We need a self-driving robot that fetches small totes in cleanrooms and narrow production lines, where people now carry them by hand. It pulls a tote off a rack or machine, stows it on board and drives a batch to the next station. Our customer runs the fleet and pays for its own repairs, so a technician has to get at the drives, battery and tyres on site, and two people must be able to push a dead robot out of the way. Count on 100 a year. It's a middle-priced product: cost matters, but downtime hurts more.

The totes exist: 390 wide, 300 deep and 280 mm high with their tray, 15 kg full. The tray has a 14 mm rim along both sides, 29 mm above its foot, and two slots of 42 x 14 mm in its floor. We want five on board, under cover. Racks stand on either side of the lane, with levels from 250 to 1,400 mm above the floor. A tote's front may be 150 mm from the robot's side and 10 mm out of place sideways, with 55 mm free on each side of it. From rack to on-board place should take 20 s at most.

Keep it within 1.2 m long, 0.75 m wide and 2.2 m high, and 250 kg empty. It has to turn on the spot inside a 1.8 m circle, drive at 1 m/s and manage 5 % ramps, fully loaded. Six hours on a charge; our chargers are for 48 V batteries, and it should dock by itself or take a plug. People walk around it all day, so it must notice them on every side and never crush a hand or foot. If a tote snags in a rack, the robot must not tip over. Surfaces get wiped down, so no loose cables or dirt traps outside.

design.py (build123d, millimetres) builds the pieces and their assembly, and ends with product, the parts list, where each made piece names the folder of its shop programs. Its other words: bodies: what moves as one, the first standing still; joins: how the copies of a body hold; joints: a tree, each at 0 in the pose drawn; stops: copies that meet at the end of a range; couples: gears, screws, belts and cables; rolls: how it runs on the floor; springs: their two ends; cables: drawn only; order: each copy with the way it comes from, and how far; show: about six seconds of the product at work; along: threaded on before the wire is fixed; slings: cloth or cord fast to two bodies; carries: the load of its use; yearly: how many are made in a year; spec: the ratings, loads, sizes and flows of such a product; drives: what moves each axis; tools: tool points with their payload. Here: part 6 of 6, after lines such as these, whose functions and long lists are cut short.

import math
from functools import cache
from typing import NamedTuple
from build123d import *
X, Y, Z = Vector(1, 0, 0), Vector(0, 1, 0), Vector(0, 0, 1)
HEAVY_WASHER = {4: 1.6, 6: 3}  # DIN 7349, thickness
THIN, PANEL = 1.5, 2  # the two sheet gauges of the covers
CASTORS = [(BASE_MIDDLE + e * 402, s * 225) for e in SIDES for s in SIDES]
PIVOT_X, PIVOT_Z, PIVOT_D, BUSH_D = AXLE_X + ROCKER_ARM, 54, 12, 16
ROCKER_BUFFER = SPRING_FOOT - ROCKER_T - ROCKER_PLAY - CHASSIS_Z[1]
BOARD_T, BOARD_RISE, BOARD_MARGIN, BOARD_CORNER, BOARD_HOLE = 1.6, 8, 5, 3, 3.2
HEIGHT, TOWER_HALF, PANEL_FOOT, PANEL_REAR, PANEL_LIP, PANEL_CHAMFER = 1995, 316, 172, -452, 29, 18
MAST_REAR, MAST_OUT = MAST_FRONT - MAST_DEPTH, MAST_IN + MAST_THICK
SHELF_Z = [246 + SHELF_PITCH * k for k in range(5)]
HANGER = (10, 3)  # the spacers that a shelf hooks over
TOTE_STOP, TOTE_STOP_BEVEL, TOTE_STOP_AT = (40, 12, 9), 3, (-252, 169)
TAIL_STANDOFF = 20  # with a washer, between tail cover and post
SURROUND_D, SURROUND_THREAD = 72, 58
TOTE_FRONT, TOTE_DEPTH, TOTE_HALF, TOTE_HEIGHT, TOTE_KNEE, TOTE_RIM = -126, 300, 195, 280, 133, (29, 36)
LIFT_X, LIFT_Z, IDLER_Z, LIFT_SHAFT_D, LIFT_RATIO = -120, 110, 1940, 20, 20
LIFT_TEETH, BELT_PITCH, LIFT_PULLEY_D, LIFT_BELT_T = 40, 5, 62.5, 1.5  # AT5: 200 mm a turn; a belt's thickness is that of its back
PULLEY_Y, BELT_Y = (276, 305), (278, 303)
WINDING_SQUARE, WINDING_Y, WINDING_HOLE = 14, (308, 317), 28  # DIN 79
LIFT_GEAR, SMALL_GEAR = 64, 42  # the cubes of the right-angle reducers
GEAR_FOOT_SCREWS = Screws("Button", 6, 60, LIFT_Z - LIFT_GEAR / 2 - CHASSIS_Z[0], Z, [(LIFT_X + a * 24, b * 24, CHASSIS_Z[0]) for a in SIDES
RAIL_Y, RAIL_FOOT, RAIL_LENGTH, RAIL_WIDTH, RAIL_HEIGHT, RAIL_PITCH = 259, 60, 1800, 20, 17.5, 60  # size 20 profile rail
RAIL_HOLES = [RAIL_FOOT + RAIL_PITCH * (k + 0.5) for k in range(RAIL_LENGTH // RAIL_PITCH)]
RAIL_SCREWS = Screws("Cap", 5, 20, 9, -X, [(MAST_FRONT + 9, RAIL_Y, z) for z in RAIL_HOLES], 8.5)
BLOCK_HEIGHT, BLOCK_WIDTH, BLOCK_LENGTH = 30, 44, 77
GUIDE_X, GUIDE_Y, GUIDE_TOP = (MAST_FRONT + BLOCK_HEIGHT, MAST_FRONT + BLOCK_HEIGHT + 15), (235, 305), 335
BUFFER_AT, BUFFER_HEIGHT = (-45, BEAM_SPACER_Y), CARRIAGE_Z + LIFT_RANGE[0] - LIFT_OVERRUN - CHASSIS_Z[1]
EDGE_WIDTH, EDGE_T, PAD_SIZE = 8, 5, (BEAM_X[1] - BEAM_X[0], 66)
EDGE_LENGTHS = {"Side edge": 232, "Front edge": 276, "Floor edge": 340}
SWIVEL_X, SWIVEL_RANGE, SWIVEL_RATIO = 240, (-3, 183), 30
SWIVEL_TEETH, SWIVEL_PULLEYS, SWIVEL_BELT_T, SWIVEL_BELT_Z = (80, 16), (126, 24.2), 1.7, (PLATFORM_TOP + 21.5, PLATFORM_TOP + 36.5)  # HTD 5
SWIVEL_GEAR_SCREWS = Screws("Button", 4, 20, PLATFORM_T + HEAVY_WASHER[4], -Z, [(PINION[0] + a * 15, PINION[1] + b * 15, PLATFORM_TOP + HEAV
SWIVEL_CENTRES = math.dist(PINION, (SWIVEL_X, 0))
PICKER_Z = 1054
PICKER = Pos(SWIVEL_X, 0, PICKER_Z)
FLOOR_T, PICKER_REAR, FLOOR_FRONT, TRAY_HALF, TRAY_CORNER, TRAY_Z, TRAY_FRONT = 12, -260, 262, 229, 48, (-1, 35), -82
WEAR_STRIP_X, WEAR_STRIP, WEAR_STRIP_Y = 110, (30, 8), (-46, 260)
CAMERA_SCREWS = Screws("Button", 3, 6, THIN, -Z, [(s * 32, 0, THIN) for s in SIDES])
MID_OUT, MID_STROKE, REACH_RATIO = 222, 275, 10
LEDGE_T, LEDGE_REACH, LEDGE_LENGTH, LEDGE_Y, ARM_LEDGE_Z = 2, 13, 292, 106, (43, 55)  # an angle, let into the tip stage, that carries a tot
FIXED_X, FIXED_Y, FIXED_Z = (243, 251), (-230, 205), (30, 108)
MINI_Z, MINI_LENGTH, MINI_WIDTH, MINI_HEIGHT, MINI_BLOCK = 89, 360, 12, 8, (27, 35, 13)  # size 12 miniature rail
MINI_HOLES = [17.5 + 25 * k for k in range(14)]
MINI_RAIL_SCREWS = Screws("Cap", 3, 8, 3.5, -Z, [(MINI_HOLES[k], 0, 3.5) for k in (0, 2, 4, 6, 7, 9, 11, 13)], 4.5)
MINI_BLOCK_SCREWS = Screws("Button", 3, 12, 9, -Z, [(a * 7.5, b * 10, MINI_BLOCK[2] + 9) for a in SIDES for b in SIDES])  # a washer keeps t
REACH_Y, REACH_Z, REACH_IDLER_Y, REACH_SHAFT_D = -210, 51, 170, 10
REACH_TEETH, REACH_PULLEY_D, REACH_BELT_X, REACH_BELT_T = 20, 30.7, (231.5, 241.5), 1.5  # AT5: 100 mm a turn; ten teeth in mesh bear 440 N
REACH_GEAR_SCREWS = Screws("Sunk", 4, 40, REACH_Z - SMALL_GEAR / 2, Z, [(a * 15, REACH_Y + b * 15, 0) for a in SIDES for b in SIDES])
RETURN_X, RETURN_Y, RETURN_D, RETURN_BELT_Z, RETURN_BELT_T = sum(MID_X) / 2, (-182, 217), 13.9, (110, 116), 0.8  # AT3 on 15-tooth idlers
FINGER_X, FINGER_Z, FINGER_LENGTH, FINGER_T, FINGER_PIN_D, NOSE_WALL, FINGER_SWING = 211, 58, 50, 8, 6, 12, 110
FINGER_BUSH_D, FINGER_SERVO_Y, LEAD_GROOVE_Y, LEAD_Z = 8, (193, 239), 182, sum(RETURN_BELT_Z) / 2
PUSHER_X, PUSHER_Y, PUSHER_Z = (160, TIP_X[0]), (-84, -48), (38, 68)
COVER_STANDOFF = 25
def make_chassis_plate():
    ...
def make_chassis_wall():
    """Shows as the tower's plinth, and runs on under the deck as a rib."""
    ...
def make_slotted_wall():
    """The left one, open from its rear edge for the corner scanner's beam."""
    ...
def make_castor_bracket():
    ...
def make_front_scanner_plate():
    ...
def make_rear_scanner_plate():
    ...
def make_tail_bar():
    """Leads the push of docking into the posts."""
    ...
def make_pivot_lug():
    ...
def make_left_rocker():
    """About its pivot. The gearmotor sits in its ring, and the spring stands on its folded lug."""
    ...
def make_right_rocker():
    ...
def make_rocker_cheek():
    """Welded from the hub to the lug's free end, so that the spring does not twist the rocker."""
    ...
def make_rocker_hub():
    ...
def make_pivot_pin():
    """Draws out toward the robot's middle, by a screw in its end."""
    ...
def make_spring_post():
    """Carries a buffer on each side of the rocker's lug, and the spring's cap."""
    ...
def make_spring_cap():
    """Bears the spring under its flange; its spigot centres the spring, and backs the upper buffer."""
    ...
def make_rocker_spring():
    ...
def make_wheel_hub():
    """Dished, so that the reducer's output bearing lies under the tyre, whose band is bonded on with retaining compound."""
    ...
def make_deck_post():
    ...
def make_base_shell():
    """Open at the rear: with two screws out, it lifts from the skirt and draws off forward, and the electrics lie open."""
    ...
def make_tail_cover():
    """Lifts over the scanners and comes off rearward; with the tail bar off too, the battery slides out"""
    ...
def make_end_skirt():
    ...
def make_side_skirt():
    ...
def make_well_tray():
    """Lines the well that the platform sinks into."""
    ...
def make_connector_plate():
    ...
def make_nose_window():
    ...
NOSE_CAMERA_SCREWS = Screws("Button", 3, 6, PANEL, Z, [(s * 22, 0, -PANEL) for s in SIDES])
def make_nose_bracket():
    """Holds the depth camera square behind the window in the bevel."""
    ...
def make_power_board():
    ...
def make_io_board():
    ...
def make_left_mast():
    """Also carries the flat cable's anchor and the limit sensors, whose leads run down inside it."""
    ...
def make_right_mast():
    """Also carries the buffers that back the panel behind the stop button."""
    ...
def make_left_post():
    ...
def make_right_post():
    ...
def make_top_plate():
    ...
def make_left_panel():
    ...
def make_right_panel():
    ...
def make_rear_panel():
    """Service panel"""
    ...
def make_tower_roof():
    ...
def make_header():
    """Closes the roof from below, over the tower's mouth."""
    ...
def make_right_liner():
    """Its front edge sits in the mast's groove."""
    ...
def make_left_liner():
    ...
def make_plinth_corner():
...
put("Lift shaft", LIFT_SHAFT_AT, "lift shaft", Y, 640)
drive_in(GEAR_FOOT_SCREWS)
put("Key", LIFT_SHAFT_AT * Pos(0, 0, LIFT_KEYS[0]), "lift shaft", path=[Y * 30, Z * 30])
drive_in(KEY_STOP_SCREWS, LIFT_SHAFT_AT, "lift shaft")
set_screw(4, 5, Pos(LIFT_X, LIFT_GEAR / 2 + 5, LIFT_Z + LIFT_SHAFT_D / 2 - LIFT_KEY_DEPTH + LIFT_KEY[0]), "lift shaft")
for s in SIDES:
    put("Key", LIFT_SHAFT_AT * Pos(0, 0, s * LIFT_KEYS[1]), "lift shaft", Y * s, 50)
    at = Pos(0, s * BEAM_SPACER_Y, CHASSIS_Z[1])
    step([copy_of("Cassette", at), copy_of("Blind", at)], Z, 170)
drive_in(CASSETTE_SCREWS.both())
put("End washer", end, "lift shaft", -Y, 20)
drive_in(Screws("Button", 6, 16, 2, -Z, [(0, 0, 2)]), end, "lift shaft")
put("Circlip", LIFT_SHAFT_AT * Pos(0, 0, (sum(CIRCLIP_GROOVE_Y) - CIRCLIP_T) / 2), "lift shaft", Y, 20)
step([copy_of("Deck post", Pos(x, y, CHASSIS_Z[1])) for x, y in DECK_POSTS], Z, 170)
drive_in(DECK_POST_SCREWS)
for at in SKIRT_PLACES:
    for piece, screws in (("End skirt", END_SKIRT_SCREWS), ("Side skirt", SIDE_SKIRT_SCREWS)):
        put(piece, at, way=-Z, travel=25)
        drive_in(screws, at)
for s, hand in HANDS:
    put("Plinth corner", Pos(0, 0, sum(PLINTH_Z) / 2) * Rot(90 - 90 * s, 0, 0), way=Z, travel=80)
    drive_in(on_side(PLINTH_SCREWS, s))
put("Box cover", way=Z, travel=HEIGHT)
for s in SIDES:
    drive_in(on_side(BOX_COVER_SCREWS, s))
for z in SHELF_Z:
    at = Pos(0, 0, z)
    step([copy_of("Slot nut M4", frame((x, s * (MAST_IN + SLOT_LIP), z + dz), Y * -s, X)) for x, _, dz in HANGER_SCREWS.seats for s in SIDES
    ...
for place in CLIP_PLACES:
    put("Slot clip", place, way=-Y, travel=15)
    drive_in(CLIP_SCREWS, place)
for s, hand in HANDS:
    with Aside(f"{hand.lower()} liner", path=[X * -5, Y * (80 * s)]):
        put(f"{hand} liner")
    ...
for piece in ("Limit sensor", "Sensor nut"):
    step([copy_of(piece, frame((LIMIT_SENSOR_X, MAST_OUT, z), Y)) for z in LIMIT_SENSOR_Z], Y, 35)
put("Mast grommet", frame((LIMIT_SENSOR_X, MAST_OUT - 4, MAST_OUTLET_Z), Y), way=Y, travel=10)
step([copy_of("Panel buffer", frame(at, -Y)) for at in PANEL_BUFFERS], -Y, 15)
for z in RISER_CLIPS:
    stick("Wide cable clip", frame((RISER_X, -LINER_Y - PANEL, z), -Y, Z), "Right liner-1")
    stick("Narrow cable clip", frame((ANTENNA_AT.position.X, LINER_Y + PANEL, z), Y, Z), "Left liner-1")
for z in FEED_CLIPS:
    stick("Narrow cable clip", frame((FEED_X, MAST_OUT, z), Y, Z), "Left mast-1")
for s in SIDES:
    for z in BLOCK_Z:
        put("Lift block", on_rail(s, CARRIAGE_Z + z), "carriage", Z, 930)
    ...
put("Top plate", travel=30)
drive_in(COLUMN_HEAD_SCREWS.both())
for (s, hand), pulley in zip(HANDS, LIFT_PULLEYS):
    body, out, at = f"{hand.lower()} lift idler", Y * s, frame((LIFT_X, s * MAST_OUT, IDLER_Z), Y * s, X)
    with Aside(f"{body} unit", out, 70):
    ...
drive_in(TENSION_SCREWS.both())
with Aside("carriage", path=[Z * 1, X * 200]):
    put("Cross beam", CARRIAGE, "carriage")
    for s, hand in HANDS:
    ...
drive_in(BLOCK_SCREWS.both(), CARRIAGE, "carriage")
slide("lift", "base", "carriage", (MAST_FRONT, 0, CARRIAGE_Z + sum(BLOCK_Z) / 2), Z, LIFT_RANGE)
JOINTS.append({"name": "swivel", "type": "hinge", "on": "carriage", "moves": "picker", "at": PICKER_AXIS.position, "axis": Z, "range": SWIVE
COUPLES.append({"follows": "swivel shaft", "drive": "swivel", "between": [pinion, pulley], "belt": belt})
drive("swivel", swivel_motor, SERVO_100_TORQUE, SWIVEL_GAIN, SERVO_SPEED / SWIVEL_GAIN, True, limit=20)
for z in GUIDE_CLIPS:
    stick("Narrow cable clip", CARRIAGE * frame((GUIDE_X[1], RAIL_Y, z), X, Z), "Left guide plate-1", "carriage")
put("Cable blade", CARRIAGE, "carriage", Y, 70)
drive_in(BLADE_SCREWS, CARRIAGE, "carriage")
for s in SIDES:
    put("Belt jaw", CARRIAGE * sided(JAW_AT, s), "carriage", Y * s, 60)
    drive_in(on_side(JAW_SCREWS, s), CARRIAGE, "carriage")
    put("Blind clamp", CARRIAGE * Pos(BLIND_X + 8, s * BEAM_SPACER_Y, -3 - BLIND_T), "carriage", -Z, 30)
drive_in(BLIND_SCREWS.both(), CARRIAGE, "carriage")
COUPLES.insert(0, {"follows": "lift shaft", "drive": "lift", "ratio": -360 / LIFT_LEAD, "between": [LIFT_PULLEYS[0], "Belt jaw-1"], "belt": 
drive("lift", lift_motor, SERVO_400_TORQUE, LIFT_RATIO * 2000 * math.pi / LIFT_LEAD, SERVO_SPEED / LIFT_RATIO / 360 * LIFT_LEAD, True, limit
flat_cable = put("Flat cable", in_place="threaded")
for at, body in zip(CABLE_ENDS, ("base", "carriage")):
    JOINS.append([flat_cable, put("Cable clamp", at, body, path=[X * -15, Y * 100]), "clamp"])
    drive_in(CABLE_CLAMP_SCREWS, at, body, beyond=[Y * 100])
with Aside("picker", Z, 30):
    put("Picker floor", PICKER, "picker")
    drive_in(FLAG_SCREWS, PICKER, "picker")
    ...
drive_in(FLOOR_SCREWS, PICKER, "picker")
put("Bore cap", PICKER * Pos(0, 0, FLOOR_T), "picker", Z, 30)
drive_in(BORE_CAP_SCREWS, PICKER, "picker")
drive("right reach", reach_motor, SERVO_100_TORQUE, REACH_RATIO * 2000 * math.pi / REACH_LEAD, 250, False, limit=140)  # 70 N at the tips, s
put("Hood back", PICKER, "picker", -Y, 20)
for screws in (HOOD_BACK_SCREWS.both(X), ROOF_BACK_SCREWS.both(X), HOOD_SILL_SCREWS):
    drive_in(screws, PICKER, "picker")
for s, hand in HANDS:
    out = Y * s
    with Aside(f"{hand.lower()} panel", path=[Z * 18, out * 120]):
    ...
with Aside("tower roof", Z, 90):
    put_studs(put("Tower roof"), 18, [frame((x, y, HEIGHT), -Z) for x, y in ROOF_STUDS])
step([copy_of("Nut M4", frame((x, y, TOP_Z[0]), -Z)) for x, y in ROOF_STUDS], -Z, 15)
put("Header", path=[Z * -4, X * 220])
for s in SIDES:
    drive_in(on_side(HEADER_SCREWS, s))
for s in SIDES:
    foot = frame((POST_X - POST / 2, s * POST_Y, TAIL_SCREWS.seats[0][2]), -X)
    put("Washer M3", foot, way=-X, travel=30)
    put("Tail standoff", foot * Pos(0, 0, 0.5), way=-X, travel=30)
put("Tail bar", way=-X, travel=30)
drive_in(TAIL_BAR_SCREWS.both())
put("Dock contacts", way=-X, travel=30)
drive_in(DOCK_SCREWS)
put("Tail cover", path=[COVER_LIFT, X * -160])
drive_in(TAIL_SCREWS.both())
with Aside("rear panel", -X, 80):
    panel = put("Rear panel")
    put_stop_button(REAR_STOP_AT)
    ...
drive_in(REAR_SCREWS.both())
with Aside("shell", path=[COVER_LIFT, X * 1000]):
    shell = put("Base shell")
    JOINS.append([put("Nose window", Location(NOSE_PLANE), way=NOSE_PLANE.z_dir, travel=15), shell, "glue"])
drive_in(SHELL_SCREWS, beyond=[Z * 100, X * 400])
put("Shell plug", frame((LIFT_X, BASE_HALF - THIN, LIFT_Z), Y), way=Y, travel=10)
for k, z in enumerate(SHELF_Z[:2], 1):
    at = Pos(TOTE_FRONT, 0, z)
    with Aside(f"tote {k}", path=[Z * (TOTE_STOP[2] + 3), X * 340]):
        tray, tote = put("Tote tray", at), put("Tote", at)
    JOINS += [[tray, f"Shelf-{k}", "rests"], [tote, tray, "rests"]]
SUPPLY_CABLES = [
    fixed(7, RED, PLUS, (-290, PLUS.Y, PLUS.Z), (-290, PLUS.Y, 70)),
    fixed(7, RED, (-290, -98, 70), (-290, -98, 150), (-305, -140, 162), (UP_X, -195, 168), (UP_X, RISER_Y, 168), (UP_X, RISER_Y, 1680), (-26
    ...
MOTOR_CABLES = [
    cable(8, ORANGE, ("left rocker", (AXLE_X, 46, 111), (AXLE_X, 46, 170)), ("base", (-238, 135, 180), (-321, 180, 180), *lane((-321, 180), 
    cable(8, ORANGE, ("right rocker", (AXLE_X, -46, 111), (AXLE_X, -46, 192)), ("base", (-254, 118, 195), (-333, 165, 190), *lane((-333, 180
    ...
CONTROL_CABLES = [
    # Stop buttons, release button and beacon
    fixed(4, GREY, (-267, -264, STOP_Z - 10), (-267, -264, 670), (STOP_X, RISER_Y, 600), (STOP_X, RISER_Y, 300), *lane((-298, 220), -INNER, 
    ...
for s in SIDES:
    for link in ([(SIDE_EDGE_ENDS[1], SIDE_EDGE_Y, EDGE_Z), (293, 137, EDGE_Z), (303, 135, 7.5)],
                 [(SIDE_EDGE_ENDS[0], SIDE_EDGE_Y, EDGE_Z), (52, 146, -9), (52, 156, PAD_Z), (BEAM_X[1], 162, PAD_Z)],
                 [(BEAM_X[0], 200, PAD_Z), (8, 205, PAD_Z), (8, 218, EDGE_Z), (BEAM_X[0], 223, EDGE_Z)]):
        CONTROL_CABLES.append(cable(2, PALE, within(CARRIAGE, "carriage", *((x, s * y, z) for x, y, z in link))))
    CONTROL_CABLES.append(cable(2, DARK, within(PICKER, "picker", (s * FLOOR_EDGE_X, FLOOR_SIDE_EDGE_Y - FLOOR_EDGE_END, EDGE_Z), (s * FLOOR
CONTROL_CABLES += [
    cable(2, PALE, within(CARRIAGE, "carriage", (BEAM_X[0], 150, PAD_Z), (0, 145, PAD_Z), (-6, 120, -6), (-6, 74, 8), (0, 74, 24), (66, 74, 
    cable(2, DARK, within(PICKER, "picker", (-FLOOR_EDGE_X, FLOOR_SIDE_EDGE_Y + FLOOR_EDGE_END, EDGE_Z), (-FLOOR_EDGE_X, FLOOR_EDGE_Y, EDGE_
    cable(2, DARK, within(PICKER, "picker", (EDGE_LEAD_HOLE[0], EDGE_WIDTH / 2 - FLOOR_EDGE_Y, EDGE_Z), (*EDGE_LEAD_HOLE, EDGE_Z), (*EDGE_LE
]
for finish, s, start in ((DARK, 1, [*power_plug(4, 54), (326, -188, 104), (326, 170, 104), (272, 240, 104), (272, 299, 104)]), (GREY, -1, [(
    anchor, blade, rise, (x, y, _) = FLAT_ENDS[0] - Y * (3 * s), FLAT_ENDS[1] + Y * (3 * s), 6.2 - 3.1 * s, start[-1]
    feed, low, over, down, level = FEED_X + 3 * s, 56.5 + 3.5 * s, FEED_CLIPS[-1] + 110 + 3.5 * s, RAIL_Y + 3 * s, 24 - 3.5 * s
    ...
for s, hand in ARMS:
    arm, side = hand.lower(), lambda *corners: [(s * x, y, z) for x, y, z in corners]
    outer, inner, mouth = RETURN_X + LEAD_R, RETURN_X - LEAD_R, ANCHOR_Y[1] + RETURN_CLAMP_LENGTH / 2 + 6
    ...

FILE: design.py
def copies(piece, shape):
    return [at * shape for at in PLACES[piece]]


if __name__ == "__main__":
    assembly = Compound(children=[
        *copies("Chassis plate", make_chassis_plate()),  # Chassis plate
        *copies("Castor bracket", make_castor_bracket()),  # Castor bracket
        *copies("Pivot lug", make_pivot_lug()),  # Pivot lug
        *copies("Chassis wall", make_chassis_wall()),  # Chassis wall
        *copies("Slotted wall", make_slotted_wall()),  # Slotted wall
        *copies("Left rocker", make_left_rocker()),  # Left rocker
        *copies("Rocker hub", make_rocker_hub()),  # Rocker hub
        *copies("Rocker cheek", make_rocker_cheek()),  # Rocker cheek
        *copies("Wheel hub", make_wheel_hub()),  # Wheel hub
        *copies("Pivot pin", make_pivot_pin()),  # Pivot pin
        *copies("Rocker spring", make_rocker_spring()),  # Rocker spring
        *copies("Spring post", make_spring_post()),  # Spring post
        *copies("Spring cap", make_spring_cap()),  # Spring cap
        *copies("Right rocker", make_right_rocker()),  # Right rocker
        *copies("Front scanner plate", make_front_scanner_plate()),  # Front scanner plate
        *copies("Rear scanner plate", make_rear_scanner_plate()),  # Rear scanner plate
        *copies("Lift gear foot", make_lift_gear_foot()),  # Lift gear foot
        *copies("Power board", make_power_board()),  # Power board
        *copies("IO board", make_io_board()),  # IO board
        *copies("Nose bracket", make_nose_bracket()),  # Nose bracket
        *copies("Connector plate", make_connector_plate()),  # Connector plate
        *copies("Well tray", make_well_tray()),  # Well tray
        *copies("Left mast", make_left_mast()),  # Left mast
        *copies("Bearing cartridge", make_bearing_cartridge()),  # Bearing cartridge
        *copies("Left post", make_left_post()),  # Left post
        *copies("Right mast", make_right_mast()),  # Right mast
        *copies("Right post", make_right_post()),  # Right post
        *copies("Lift shaft", make_lift_shaft()),  # Lift shaft
        *copies("Deck post", make_deck_post()),  # Deck post
        *copies("End skirt", make_end_skirt()),  # End skirt
        *copies("Side skirt", make_side_skirt()),  # Side skirt
        *copies("Plinth corner", make_plinth_corner()),  # Plinth corner
        *copies("Box cover", make_box_cover()),  # Box cover
        *copies("Shelf", make_shelf()),  # Shelf
        *copies("Shelf strip", make_shelf_strip()),  # Shelf strip
        *copies("Tote stop", make_tote_stop()),  # Tote stop
        *copies("Slot clip", make_slot_clip()),  # Slot clip
        *copies("Left liner", make_left_liner()),  # Left liner
        *copies("Right liner", make_right_liner()),  # Right liner
        *copies("Top plate", make_top_plate()),  # Top plate
        *copies("Idler axle", make_idler_axle()),  # Idler axle
        *copies("Lift idler", make_lift_idler()),  # Lift idler
        *copies("Cross beam", make_cross_beam()),  # Cross beam
        *copies("Platform rib", make_platform_rib()),  # Platform rib
        *copies("Beam spacer", make_beam_spacer()),  # Beam spacer
        *copies("Left guide plate", make_left_guide_plate()),  # Left guide plate
        *copies("Right guide plate", make_right_guide_plate()),  # Right guide plate
        *copies("Beam foot", make_beam_foot()),  # Beam foot
        *copies("Platform plate", make_platform_plate()),  # Platform plate
        *copies("Swivel stop", make_swivel_stop()),  # Swivel stop
        *copies("Zeroing angle", make_zeroing_angle()),  # Zeroing angle
        *copies("Platform cover", make_platform_cover()),  # Platform cover
        *copies("Swivel hub", make_swivel_hub()),  # Swivel hub
        *copies("Swivel guard", make_swivel_guard()),  # Swivel guard
        *copies("Cable blade", make_cable_blade()),  # Cable blade
        *copies("Belt jaw", make_belt_jaw()),  # Belt jaw
        *copies("Belt backing", make_belt_backing()),  # Belt backing
        *copies("Blind clamp", make_blind_clamp()),  # Blind clamp
        *copies("Cable clamp", make_cable_clamp()),  # Cable clamp
        *copies("Picker floor", make_picker_floor()),  # Picker floor
        *copies("Wear strip", make_wear_strip()),  # Wear strip
        *copies("Bore cap", make_bore_cap()),  # Bore cap
        *copies("Lead cover", make_lead_cover()),  # Lead cover
        *copies("Right arm bar", make_right_arm_bar()),  # Right arm bar
        *copies("Right hood post", make_right_hood_post()),  # Right hood post
        *copies("Left arm bar", make_left_arm_bar()),  # Left arm bar
        *copies("Left hood post", make_left_hood_post()),  # Left hood post
        *copies("Reach gear foot", make_reach_gear_foot()),  # Reach gear foot
        *copies("Right tray", make_right_tray()),  # Right tray
        *copies("Left tray", make_left_tray()),  # Left tray
        *copies("Reach shaft", make_reach_shaft()),  # Reach shaft
        *copies("Right fixed stage", make_right_fixed_stage()),  # Right fixed stage
        *copies("Middle stage", make_middle_stage()),  # Middle stage
        *copies("Drive clamp", make_drive_clamp()),  # Drive clamp
        *copies("Drive backing", make_drive_backing()),  # Drive backing
        *copies("Idler slide", make_idler_slide()),  # Idler slide
        *copies("Right tip stage", make_right_tip_stage()),  # Right tip stage
        *copies("Finger pin", make_finger_pin()),  # Finger pin
        *copies("Finger", make_finger()),  # Finger
        *copies("Nose cone", make_nose_cone()),  # Nose cone
        *copies("Ledge", make_ledge()),  # Ledge
        *copies("Tip cover", make_tip_cover()),  # Tip cover
        *copies("Pusher", make_pusher()),  # Pusher
        *copies("Tip clamp", make_tip_clamp()),  # Tip clamp
        *copies("Anchor clamp", make_anchor_clamp()),  # Anchor clamp
        *copies("Return jaw", make_return_jaw()),  # Return jaw
        *copies("Right belt guard", make_right_belt_guard()),  # Right belt guard
        *copies("Left fixed stage", make_left_fixed_stage()),  # Left fixed stage
        *copies("Left tip stage", make_left_tip_stage()),  # Left tip stage
        *copies("Left belt guard", make_left_belt_guard()),  # Left belt guard
        *copies("Hood", make_hood()),  # Hood
        *copies("Side box", make_side_box()),  # Side box
        *copies("Right arm cover", make_right_arm_cover()),  # Right arm cover
        *copies("Left arm cover", make_left_arm_cover()),  # Left arm cover
        *copies("Hood roof", make_hood_roof()),  # Hood roof
        *copies("Hood back", make_hood_back()),  # Hood back
        *copies("Left panel", make_left_panel()),  # Left panel
        *copies("Right panel", make_right_panel()),  # Right panel
        *copies("Tower roof", make_tower_roof()),  # Tower roof
        *copies("Header", make_header()),  # Header
        *copies("Tail bar", make_tail_bar()),  # Tail bar
        *copies("Tail cover", make_tail_cover()),  # Tail cover
        *copies("Rear panel", make_rear_panel()),  # Rear panel
        *copies("Base shell", make_base_shell()),  # Base shell
        *copies("Nose window", make_nose_window()),  # Nose window
        *copies("Castor plate", make_castor_plate()),  # Castor plate
        *copies("Castor fork", make_castor_fork()),  # Castor fork
        *copies("Castor wheel", make_castor_wheel()),  # Castor wheel
        *copies("Dowel", make_dowel()),  # Dowel
        *copies("Rocker buffer", make_ring(22, 11.7, ROCKER_BUFFER)),  # Rocker buffer
        *copies("Rocker bush", make_bush(PIVOT_D + 0.06, BUSH_D + 0.03, 22, 15, 2)),  # Rocker bush
        *copies("Wheel reducer", make_wheel_reducer()),  # Wheel reducer
        *copies("Wheel output", make_wheel_output()),  # Wheel output
        *copies("Wheel motor", make_stator(SERVO_400)),  # Wheel motor
        *copies("Wheel rotor", make_rotor(SERVO_400, 22)),  # Wheel rotor
        *copies("Wheel brake", make_brake(SERVO_400)),  # Wheel brake
        *copies("Wheel encoder", make_encoder(SERVO_400)),  # Wheel encoder
        *copies("Tyre band", make_tyre_band()),  # Tyre band
        *copies("Tyre", make_tyre()),  # Tyre
        *copies("Lift reducer", make_angle_reducer(LIFT_GEAR, LIFT_NECK, SERVO_400, 34, GEAR_FOOT_SCREWS.within(LIFT_GEAR_AT))),  # Lift reducer
        *copies("Lift output", make_lift_output()),  # Lift output
        *copies("Lift motor", make_stator(SERVO_400)),  # Lift motor
        *copies("Lift rotor", make_rotor(SERVO_400, LIFT_NECK - 20.5)),  # Lift rotor
        *copies("Lift brake", make_brake(SERVO_400)),  # Lift brake
        *copies("Lift encoder", make_encoder(SERVO_400)),  # Lift encoder
        *copies("Lift buffer", make_buffer(16, BUFFER_HEIGHT, 6, 9)),  # Lift buffer
        *copies("Servo driver", make_unit("Servo driver")),  # Servo driver
        *copies("Brake resistor", make_unit("Brake resistor")),  # Brake resistor
        *copies("Computer", make_unit("Computer")),  # Computer
        *copies("Safety controller", make_unit("Safety controller")),  # Safety controller
        *copies("Contactor", make_unit("Contactor")),  # Contactor
        *copies("Fuse holder", make_unit("Fuse holder")),  # Fuse holder
        *copies("Converter", make_unit("Converter")),  # Converter
        *copies("Precharge relay", make_unit("Precharge relay")),  # Precharge relay
        *copies("Charge relay", make_unit("Charge relay")),  # Charge relay
        *copies("Board standoff", make_standoff(BOARD_RISE)),  # Board standoff
        *copies("Battery", make_battery()),  # Battery
        *copies("Nose camera", make_camera((64, 22, 24), NOSE_CAMERA_SCREWS, 0)),  # Nose camera
        *copies("Start switch", make_panel_fitting(30, 22, 26)),  # Start switch
        *copies("Ring nut M22", make_ring(28, 22, 5)),  # Ring nut M22
        *copies("Charge socket", make_panel_fitting(35, 24, 30, 12)),  # Charge socket
        *copies("Ring nut M24", make_ring(30, 24, 5)),  # Ring nut M24
        *copies("Clinch nut", make_clinch_nut()),  # Clinch nut
        *copies("Lift rail", make_rail(RAIL_WIDTH, RAIL_HEIGHT, RAIL_LENGTH, [z - RAIL_FOOT for z in RAIL_HOLES], RAIL_SCREWS)),  # Lift rail
        *copies("Lift block", make_rail_block(BLOCK_WIDTH, BLOCK_LENGTH, BLOCK_HEIGHT, (RAIL_WIDTH, RAIL_HEIGHT), 4.6, LIFT_BLOCK_SCREWS)),  # Lift block
        *copies("Rail stop", make_rail_stop()),  # Rail stop
        *copies("Bearing 6004 inner", make_bearing_ring("6004", "inner")),  # Bearing 6004 inner
        *copies("Bearing 6004 outer", make_bearing_ring("6004", "outer")),  # Bearing 6004 outer
        *copies("Lift pulley", make_lift_pulley()),  # Lift pulley
        *copies("Key", make_key()),  # Key
        *copies("End washer", make_ring(28, 6.6, 2)),  # End washer
        *copies("Circlip", make_circlip()),  # Circlip
        *copies("Shell plug", make_grommet(WINDING_HOLE, THIN, 0)),  # Shell plug
        *copies("Cassette", make_cassette()),  # Cassette
        *copies("Blind", make_blind()),  # Blind
        *copies("Slot nut M4", make_slot_nut((4, 0))),  # Slot nut M4
        *copies("Slot nut M3", make_slot_nut((3, -4, 4))),  # Slot nut M3
        *copies("Shelf sensor", make_shelf_sensor()),  # Shelf sensor
        *copies("Sensor lens", make_sensor_lens()),  # Sensor lens
        *copies("Limit sensor", make_barrel_sensor(4, GUIDE_Y[1] - MAST_OUT - 2)),  # Limit sensor
        *copies("Sensor nut", make_nut(12, 18, 6)),  # Sensor nut
        *copies("Mast grommet", make_grommet(10, 4, 7.2)),  # Mast grommet
        *copies("Panel buffer", make_buffer(10, TOWER_HALF - PANEL - MAST_OUT, 4, 8)),  # Panel buffer
        *copies("Wide cable clip", make_cable_clip(24)),  # Wide cable clip
        *copies("Bearing 6001 inner", make_bearing_ring("6001", "inner")),  # Bearing 6001 inner
        *copies("Bearing 6001 outer", make_bearing_ring("6001", "outer")),  # Bearing 6001 outer
        *copies("Idler spacer", make_ring(17, 12.05, 10)),  # Idler spacer
        *copies("Heavy washer M12", make_ring(30, 13, 6)),  # Heavy washer M12
        *copies("Nut M12", make_nut(12, 18, 6)),  # Nut M12
        *copies("Lift belt", make_belt(LIFT_PULLEY_D, LIFT_PULLEY_D, IDLER_Z - LIFT_Z, LIFT_BELT_T, BELT_Y[1] - BELT_Y[0])),  # Lift belt
        *copies("Swivel reducer", make_angle_reducer(SMALL_GEAR, SMALL_NECK, SERVO_100, 20, SWIVEL_GEAR_SCREWS.within(SWIVEL_GEAR_AT))),  # Swivel reducer
        *copies("Swivel output", make_swivel_output()),  # Swivel output
        *copies("Swivel motor", make_stator(SERVO_100)),  # Swivel motor
        *copies("Swivel rotor", make_rotor(SERVO_100, SMALL_NECK - 13.5)),  # Swivel rotor
        *copies("Swivel brake", make_brake(SERVO_100)),  # Swivel brake
        *copies("Swivel encoder", make_encoder(SERVO_100)),  # Swivel encoder
        *copies("Heavy washer M4", make_ring(12, 4.3, HEAVY_WASHER[4])),  # Heavy washer M4
        *copies("Heavy washer M6", make_ring(17, 6.4, HEAVY_WASHER[6])),  # Heavy washer M6
        *copies("Small driver", make_unit("Small driver")),  # Small driver
        *copies("Home sensor", make_barrel_sensor(12, 42)),  # Home sensor
        *copies("Ring outer", make_ring_half(inner=False)),  # Ring outer
        *copies("Ring inner", make_ring_half(inner=True)),  # Ring inner
        *copies("Swivel pinion", make_small_pulley(SWIVEL_PULLEYS[1], SWIVEL_TEETH[1], 16, 9)),  # Swivel pinion
        *copies("Swivel pulley", make_swivel_pulley()),  # Swivel pulley
        *copies("Swivel belt", make_belt(*SWIVEL_PULLEYS, SWIVEL_CENTRES, SWIVEL_BELT_T, SWIVEL_BELT_Z[1] - SWIVEL_BELT_Z[0])),  # Swivel belt
        *copies("Flat cable", make_flat_cable()),  # Flat cable
        *copies("Code reader", make_code_reader()),  # Code reader
        *copies("Reach reducer", make_angle_reducer(SMALL_GEAR, SMALL_NECK, SERVO_100, 20, REACH_GEAR_SCREWS.within(REACH_GEAR_AT))),  # Reach reducer
        *copies("Reach output", make_reach_output()),  # Reach output
        *copies("Reach motor", make_stator(SERVO_100)),  # Reach motor
        *copies("Reach rotor", make_rotor(SERVO_100, SMALL_NECK - 13.5, brake=False)),  # Reach rotor
        *copies("Reach encoder", make_encoder(SERVO_100, brake=False)),  # Reach encoder
        *copies("Narrow cable clip", make_cable_clip(12)),  # Narrow cable clip
        *copies("Reach pulley", make_small_pulley(REACH_PULLEY_D, REACH_TEETH, 10, 9, FIXED_X[0] - REACH_BELT_X[0])),  # Reach pulley
        *copies("Bearing 6800 inner", make_bearing_ring("6800", "inner")),  # Bearing 6800 inner
        *copies("Bearing 6800 outer", make_bearing_ring("6800", "outer")),  # Bearing 6800 outer
        *copies("Arm rail", make_rail(MINI_WIDTH, MINI_HEIGHT, MINI_LENGTH, MINI_HOLES, MINI_RAIL_SCREWS)),  # Arm rail
        *copies("Reach idler race", make_idler_race(5.1, 9, 13)),  # Reach idler race
        *copies("Reach idler", make_idler_wheel(REACH_PULLEY_D, 9, 13, 10.4)),  # Reach idler
        *copies("Arm block", make_rail_block(*MINI_BLOCK, (MINI_WIDTH, MINI_HEIGHT), 3, MINI_BLOCK_SCREWS)),  # Arm block
        *copies("Arm stop", make_arm_stop()),  # Arm stop
        *copies("Heavy washer M3", make_ring(9, 3.2, 1)),  # Heavy washer M3
        *copies("Finger bush", make_bush(FINGER_PIN_D + 0.02, FINGER_BUSH_D + 0.04, 11, NOSE_WALL, 0.9)),  # Finger bush
        *copies("Finger servo", make_finger_servo()),  # Finger servo
        *copies("Finger servo shaft", make_finger_servo_shaft()),  # Finger servo shaft
        *copies("Return idler race", make_idler_race(3.1, 5.6, 10)),  # Return idler race
        *copies("Return idler", make_idler_wheel(RETURN_D, 5.6, 10, 6.4)),  # Return idler
        *copies("Return belt", make_belt(RETURN_D, RETURN_D, RETURN_Y[1] - RETURN_Y[0], RETURN_BELT_T, RETURN_BELT_Z[1] - RETURN_BELT_Z[0])),  # Return belt
        *copies("Reach belt", make_belt(REACH_PULLEY_D, REACH_PULLEY_D, REACH_IDLER_Y - REACH_Y, REACH_BELT_T, REACH_BELT_X[1] - REACH_BELT_X[0])),  # Reach belt
        *copies("Picker camera", make_camera((76, 30, 26), CAMERA_SCREWS, THIN)),  # Picker camera
        *copies("Hood grommet", make_grommet(16, THIN, 10)),  # Hood grommet
        *copies("Cover standoff", make_standoff(COVER_STANDOFF)),  # Cover standoff
        *copies("Stud M4x12", make_stud(12)),  # Stud M4x12
        *copies("Nut M4", make_lock_nut(4, 7, 3.2, 5)),  # Nut M4
        *copies("Stud M4x18", make_stud(18)),  # Stud M4x18
        *copies("Panel spacer", make_ring(HANGER[0], 4.3, HANGER[1])),  # Panel spacer
        *copies("Stop surround", make_stop_surround()),  # Stop surround
        *copies("Ring nut M58", make_ring(66, SURROUND_THREAD, 5)),  # Ring nut M58
        *copies("Stop switch", make_stop_switch()),  # Stop switch
        *copies("Stop button", make_stop_button()),  # Stop button
        *copies("Release button", make_panel_fitting(30, 22, 26)),  # Release button
        *copies("Beacon", make_beacon()),  # Beacon
        *copies("Side edge", make_safety_edge(EDGE_LENGTHS["Side edge"], EDGE_WIDTH)),  # Side edge
        *copies("Front edge", make_safety_edge(EDGE_LENGTHS["Front edge"], EDGE_WIDTH)),  # Front edge
        *copies("Floor edge", make_safety_edge(EDGE_LENGTHS["Floor edge"], EDGE_WIDTH)),  # Floor edge
        *copies("Safety pad", make_safety_edge(*reversed(PAD_SIZE))),  # Safety pad
        *copies("Isolator", make_isolator()),  # Isolator
        *copies("Isolator knob", make_isolator_knob()),  # Isolator knob
        *copies("Washer M3", make_ring(7, 3.2, 0.5)),  # Washer M3
        *copies("Tail standoff", make_standoff(TAIL_STANDOFF)),  # Tail standoff
        *copies("Scanner", make_scanner()),  # Scanner
        *copies("Antenna", make_antenna()),  # Antenna
        *copies("Dock contacts", make_dock_contacts()),  # Dock contacts
        *copies("Tote tray", make_tote_tray()),  # Tote tray
        *copies("Tote", make_tote()),  # Tote
        *copies("Button screw M3x6", make_screw("Button", 3, 6)),  # Button screw M3x6
        *copies("Button screw M3x8", make_screw("Button", 3, 8)),  # Button screw M3x8
        *copies("Button screw M3x10", make_screw("Button", 3, 10)),  # Button screw M3x10

        *copies("Button screw M3x12", make_screw("Button", 3, 12)),  # Button screw M3x12
        *copies("Button screw M3x16", make_screw("Button", 3, 16)),  # Button screw M3x16
        *copies("Button screw M4x8", make_screw("Button", 4, 8)),  # Button screw M4x8
        *copies("Button screw M4x10", make_screw("Button", 4, 10)),  # Button screw M4x10
        *copies("Button screw M4x12", make_screw("Button", 4, 12)),  # Button screw M4x12
        *copies("Button screw M4x16", make_screw("Button", 4, 16)),  # Button screw M4x16
        *copies("Button screw M4x20", make_screw("Button", 4, 20)),  # Button screw M4x20
        *copies("Button screw M5x16", make_screw("Button", 5, 16)),  # Button screw M5x16
        *copies("Button screw M5x20", make_screw("Button", 5, 20)),  # Button screw M5x20
        *copies("Button screw M5x25", make_screw("Button", 5, 25)),  # Button screw M5x25
        *copies("Button screw M6x16", make_screw("Button", 6, 16)),  # Button screw M6x16
        *copies("Button screw M6x60", make_screw("Button", 6, 60)),  # Button screw M6x60
        *copies("Button screw M8x12", make_screw("Button", 8, 12)),  # Button screw M8x12
        *copies("Button screw M8x30", make_screw("Button", 8, 30)),  # Button screw M8x30
        *copies("Cap screw M3x6", make_screw("Cap", 3, 6)),  # Cap screw M3x6
        *copies("Cap screw M3x8", make_screw("Cap", 3, 8)),  # Cap screw M3x8
        *copies("Cap screw M3x16", make_screw("Cap", 3, 16)),  # Cap screw M3x16
        *copies("Cap screw M4x12", make_screw("Cap", 4, 12)),  # Cap screw M4x12
        *copies("Cap screw M4x14", make_screw("Cap", 4, 14)),  # Cap screw M4x14
        *copies("Cap screw M4x25", make_screw("Cap", 4, 25)),  # Cap screw M4x25
        *copies("Cap screw M4x40", make_screw("Cap", 4, 40)),  # Cap screw M4x40
        *copies("Cap screw M4x45", make_screw("Cap", 4, 45)),  # Cap screw M4x45
        *copies("Cap screw M5x10", make_screw("Cap", 5, 10)),  # Cap screw M5x10
        *copies("Cap screw M5x16", make_screw("Cap", 5, 16)),  # Cap screw M5x16
        *copies("Cap screw M5x20", make_screw("Cap", 5, 20)),  # Cap screw M5x20
        *copies("Cap screw M5x25", make_screw("Cap", 5, 25)),  # Cap screw M5x25
        *copies("Cap screw M5x40", make_screw("Cap", 5, 40)),  # Cap screw M5x40
        *copies("Cap screw M6x10", make_screw("Cap", 6, 10)),  # Cap screw M6x10
        *copies("Cap screw M6x12", make_screw("Cap", 6, 12)),  # Cap screw M6x12
        *copies("Cap screw M6x30", make_screw("Cap", 6, 30)),  # Cap screw M6x30
        *copies("Cap screw M8x25", make_screw("Cap", 8, 25)),  # Cap screw M8x25
        *copies("Cap screw M8x55", make_screw("Cap", 8, 55)),  # Cap screw M8x55
        *copies("Cap screw M8x60", make_screw("Cap", 8, 60)),  # Cap screw M8x60
        *copies("Cap screw M8x80", make_screw("Cap", 8, 80)),  # Cap screw M8x80
        *copies("Set screw M3x4", make_screw("Set", 3, 4)),  # Set screw M3x4
        *copies("Set screw M3x6", make_screw("Set", 3, 6)),  # Set screw M3x6
        *copies("Set screw M4x5", make_screw("Set", 4, 5)),  # Set screw M4x5
        *copies("Set screw M5x8", make_screw("Set", 5, 8)),  # Set screw M5x8
        *copies("Sunk screw M3x8", make_screw("Sunk", 3, 8)),  # Sunk screw M3x8
        *copies("Sunk screw M3x12", make_screw("Sunk", 3, 12)),  # Sunk screw M3x12
        *copies("Sunk screw M4x16", make_screw("Sunk", 4, 16)),  # Sunk screw M4x16
        *copies("Sunk screw M4x20", make_screw("Sunk", 4, 20)),  # Sunk screw M4x20
        *copies("Sunk screw M4x40", make_screw("Sunk", 4, 40)),  # Sunk screw M4x40
        *copies("Sunk screw M5x60", make_screw("Sunk", 5, 60)),  # Sunk screw M5x60
        *copies("Sunk screw M6x25", make_screw("Sunk", 6, 25)),  # Sunk screw M6x25
        *copies("Sunk screw M6x60", make_screw("Sunk", 6, 60)),  # Sunk screw M6x60
        *copies("Sunk screw M8x30", make_screw("Sunk", 8, 30)),  # Sunk screw M8x30
    ])

TOP_SHELF = SHELF_Z[-1] - (PICKER_Z + ARM_LEDGE_Z[0] + LEDGE_T - TOTE_RIM[0])  # the lift's place at which a tote on the ledges touches it
OVER_STOPS, UNDER_RIM = TOTE_STOP[2] + 3, -5
product = {
    "name": "Tote-picking mobile robot",
    "yearly": 100,
    "pieces": PIECES,
    "bodies": BODIES,
    # Studs and clinch nuts are set before the sheet is painted, and hold by the metal that flows into their undercut: a press
    "joins": JOINS,
    # A rocker's wheel drops only into a hollow of the floor. Hard stops lie 12 mm past the lift's range, 4 degrees past the swivel's and 2 mm past the reach's.
    "joints": JOINTS,
    "couples": COUPLES,
    "drives": DRIVES,
    "stops": STOPS,
    "springs": SPRINGS,
    # The blinds roll up in their cassettes and the flat cable rolls in its loop; none of them is ever the lift's stop
    "slings": [[name, "base", "carriage"] for name in ("Blind-1", "Blind-2", "Flat cable-1")],
    "rolls": {"along": X, "wheels": TYRES + [[f"castor wheel {k}", f"Castor wheel-{k}"] for k in range(1, 2 * len(CASTORS) + 1)]},
    "tools": [{"on": "Picker floor-1", "at": (PICKER * Pos(0, 105, FLOOR_T + WEAR_STRIP[1])).position, "payload_kg": 15}],
    "carries": [{"on": ["Wear strip-1", "Wear strip-2"], "newtons": 150}, {"on": ["Ledge-1", "Ledge-2"], "newtons": 150}, *({"on": [f"Shelf-{k}"], "newtons": 150} for k in (3, 4, 5))],
    # Battery rail, 48 V 60 A: battery, fuse, isolator, then the contactor's line stud and the converter; power board and converter each have a lead back to the battery.
    # Charge rail, 58 V 18 A, in 2 x 2.5 mm2: socket and dock each reach the battery's charge port through a two-pole, normally open relay with a 20 A fuse. The charger's 24 V pilot pulls it in,
    # by way of the isolator's auxiliary contact, so that socket and dock are dead without a charger, and with the main switch off. The relays' auxiliary contacts and the socket's plug switch
    # go to the safety controller, which holds the wheels in safe torque off while a plug is in or a relay is closed; the dock drops its pilot before the robot leaves. The battery reports its charge to the computer.
    # Drive rail, 48 V 30 A: contactor, power board, a 15 A fuse to each servo driver, a 10 A fuse to 2 x 1.5 mm2 and the flat cable for the two small drivers, and a 10 A fuse to the braking resistor.
    # The precharge relay bridges the contactor with 22 ohm for half a second before it closes, so that the capacitors draw 2.5 A at most.
    # Control rail, 24 V 8 A from the converter: 5 A to the computer, then safety controller, scanners, beacon and the servo drivers' logic and brakes; 3 A to the base's IO board, whose 2.5 A fuse guards all that hangs on it.
    # Each IO board makes 3.3 V for itself, and has a 120 ohm terminator on a jumper, set in the picker; the third servo driver ends the bus in the base.
    # Both are alike, so that the base's servo ports and the picker's inputs stay empty. The 12 V servo ports take PH plugs and all others XH, so that no finger's lead fits a 24 V port.
    # Left wheel, right wheel and lift: motor, brake and encoder in one 8 mm cable each, to the third, second and first servo driver. The limit sensors go to the lift's driver.
    # Swivel: motor, brake and encoder in one 5 mm cable, and the home sensor, to the small driver in the platform. Reach: motor and encoder in one 5 mm cable, to the small driver in the hood.
    # Finger servos with their position sensors, picker camera and code reader: the picker's IO board. Start switch and shelf sensors: the base's IO board. Nose camera, 5 V, and antenna: the computer.
    # Three stop buttons, three scanners and the safety edges: the safety controller. It lets the drives slow down, then drops both safe-torque-off channels of all five drivers, so that the brakes fall in,
    # and opens the contactor, whose mirror contact it reads before a restart.
    # The grey lift cable has eight cores: 24 V, ground, the bus, both channels and the edges' loop. It is looped through the swivel's driver to J1 of the picker's IO board, whose J2 passes the first six to the reach's driver.
    # The fingers' 12 V 1 A is made from the 24 V, through a 1 A fuse and two transistors in series: each channel switches one of them with 0.5 mA, and either cuts the fingers.
    # While it is held, the release button lifts both wheel brakes from the control rail, with the drives in safe torque off, so that the robot can be pushed; it never lifts the lift's brake.
    "cables": SUPPLY_CABLES + MOTOR_CABLES + CONTROL_CABLES,
    # Every screw and thin nut is set with medium threadlocker, except in plastics; the other nuts have a nylon insert.
    "order": STEPS[0],
    "show": [
        {"move": {"right finger": FINGER_SWING, "left finger": FINGER_SWING}, "seconds": 0.5},
        {"move": {"right reach": -MID_OUT}, "seconds": 1},
        {"move": {"swivel": 90, "lift": TOP_SHELF + OVER_STOPS}, "seconds": 1.6},
        {"move": {"right reach": (SWIVEL_X - TOTE_FRONT - PUSHER_Y[1]) / 2 - MID_OUT}, "seconds": 0.9},
        {"move": {"lift": TOP_SHELF + UNDER_RIM, "right finger": 0, "left finger": 0}, "seconds": 0.5},
        {"move": {"right reach": -MID_OUT}, "seconds": 0.9},
        {"move": {"lift": -500, "roll": 600}, "seconds": 2.1},
    ],
    "spec": {"grams": 200000, "volts": 48, "watts": 1400, "run_hours": 6},
}
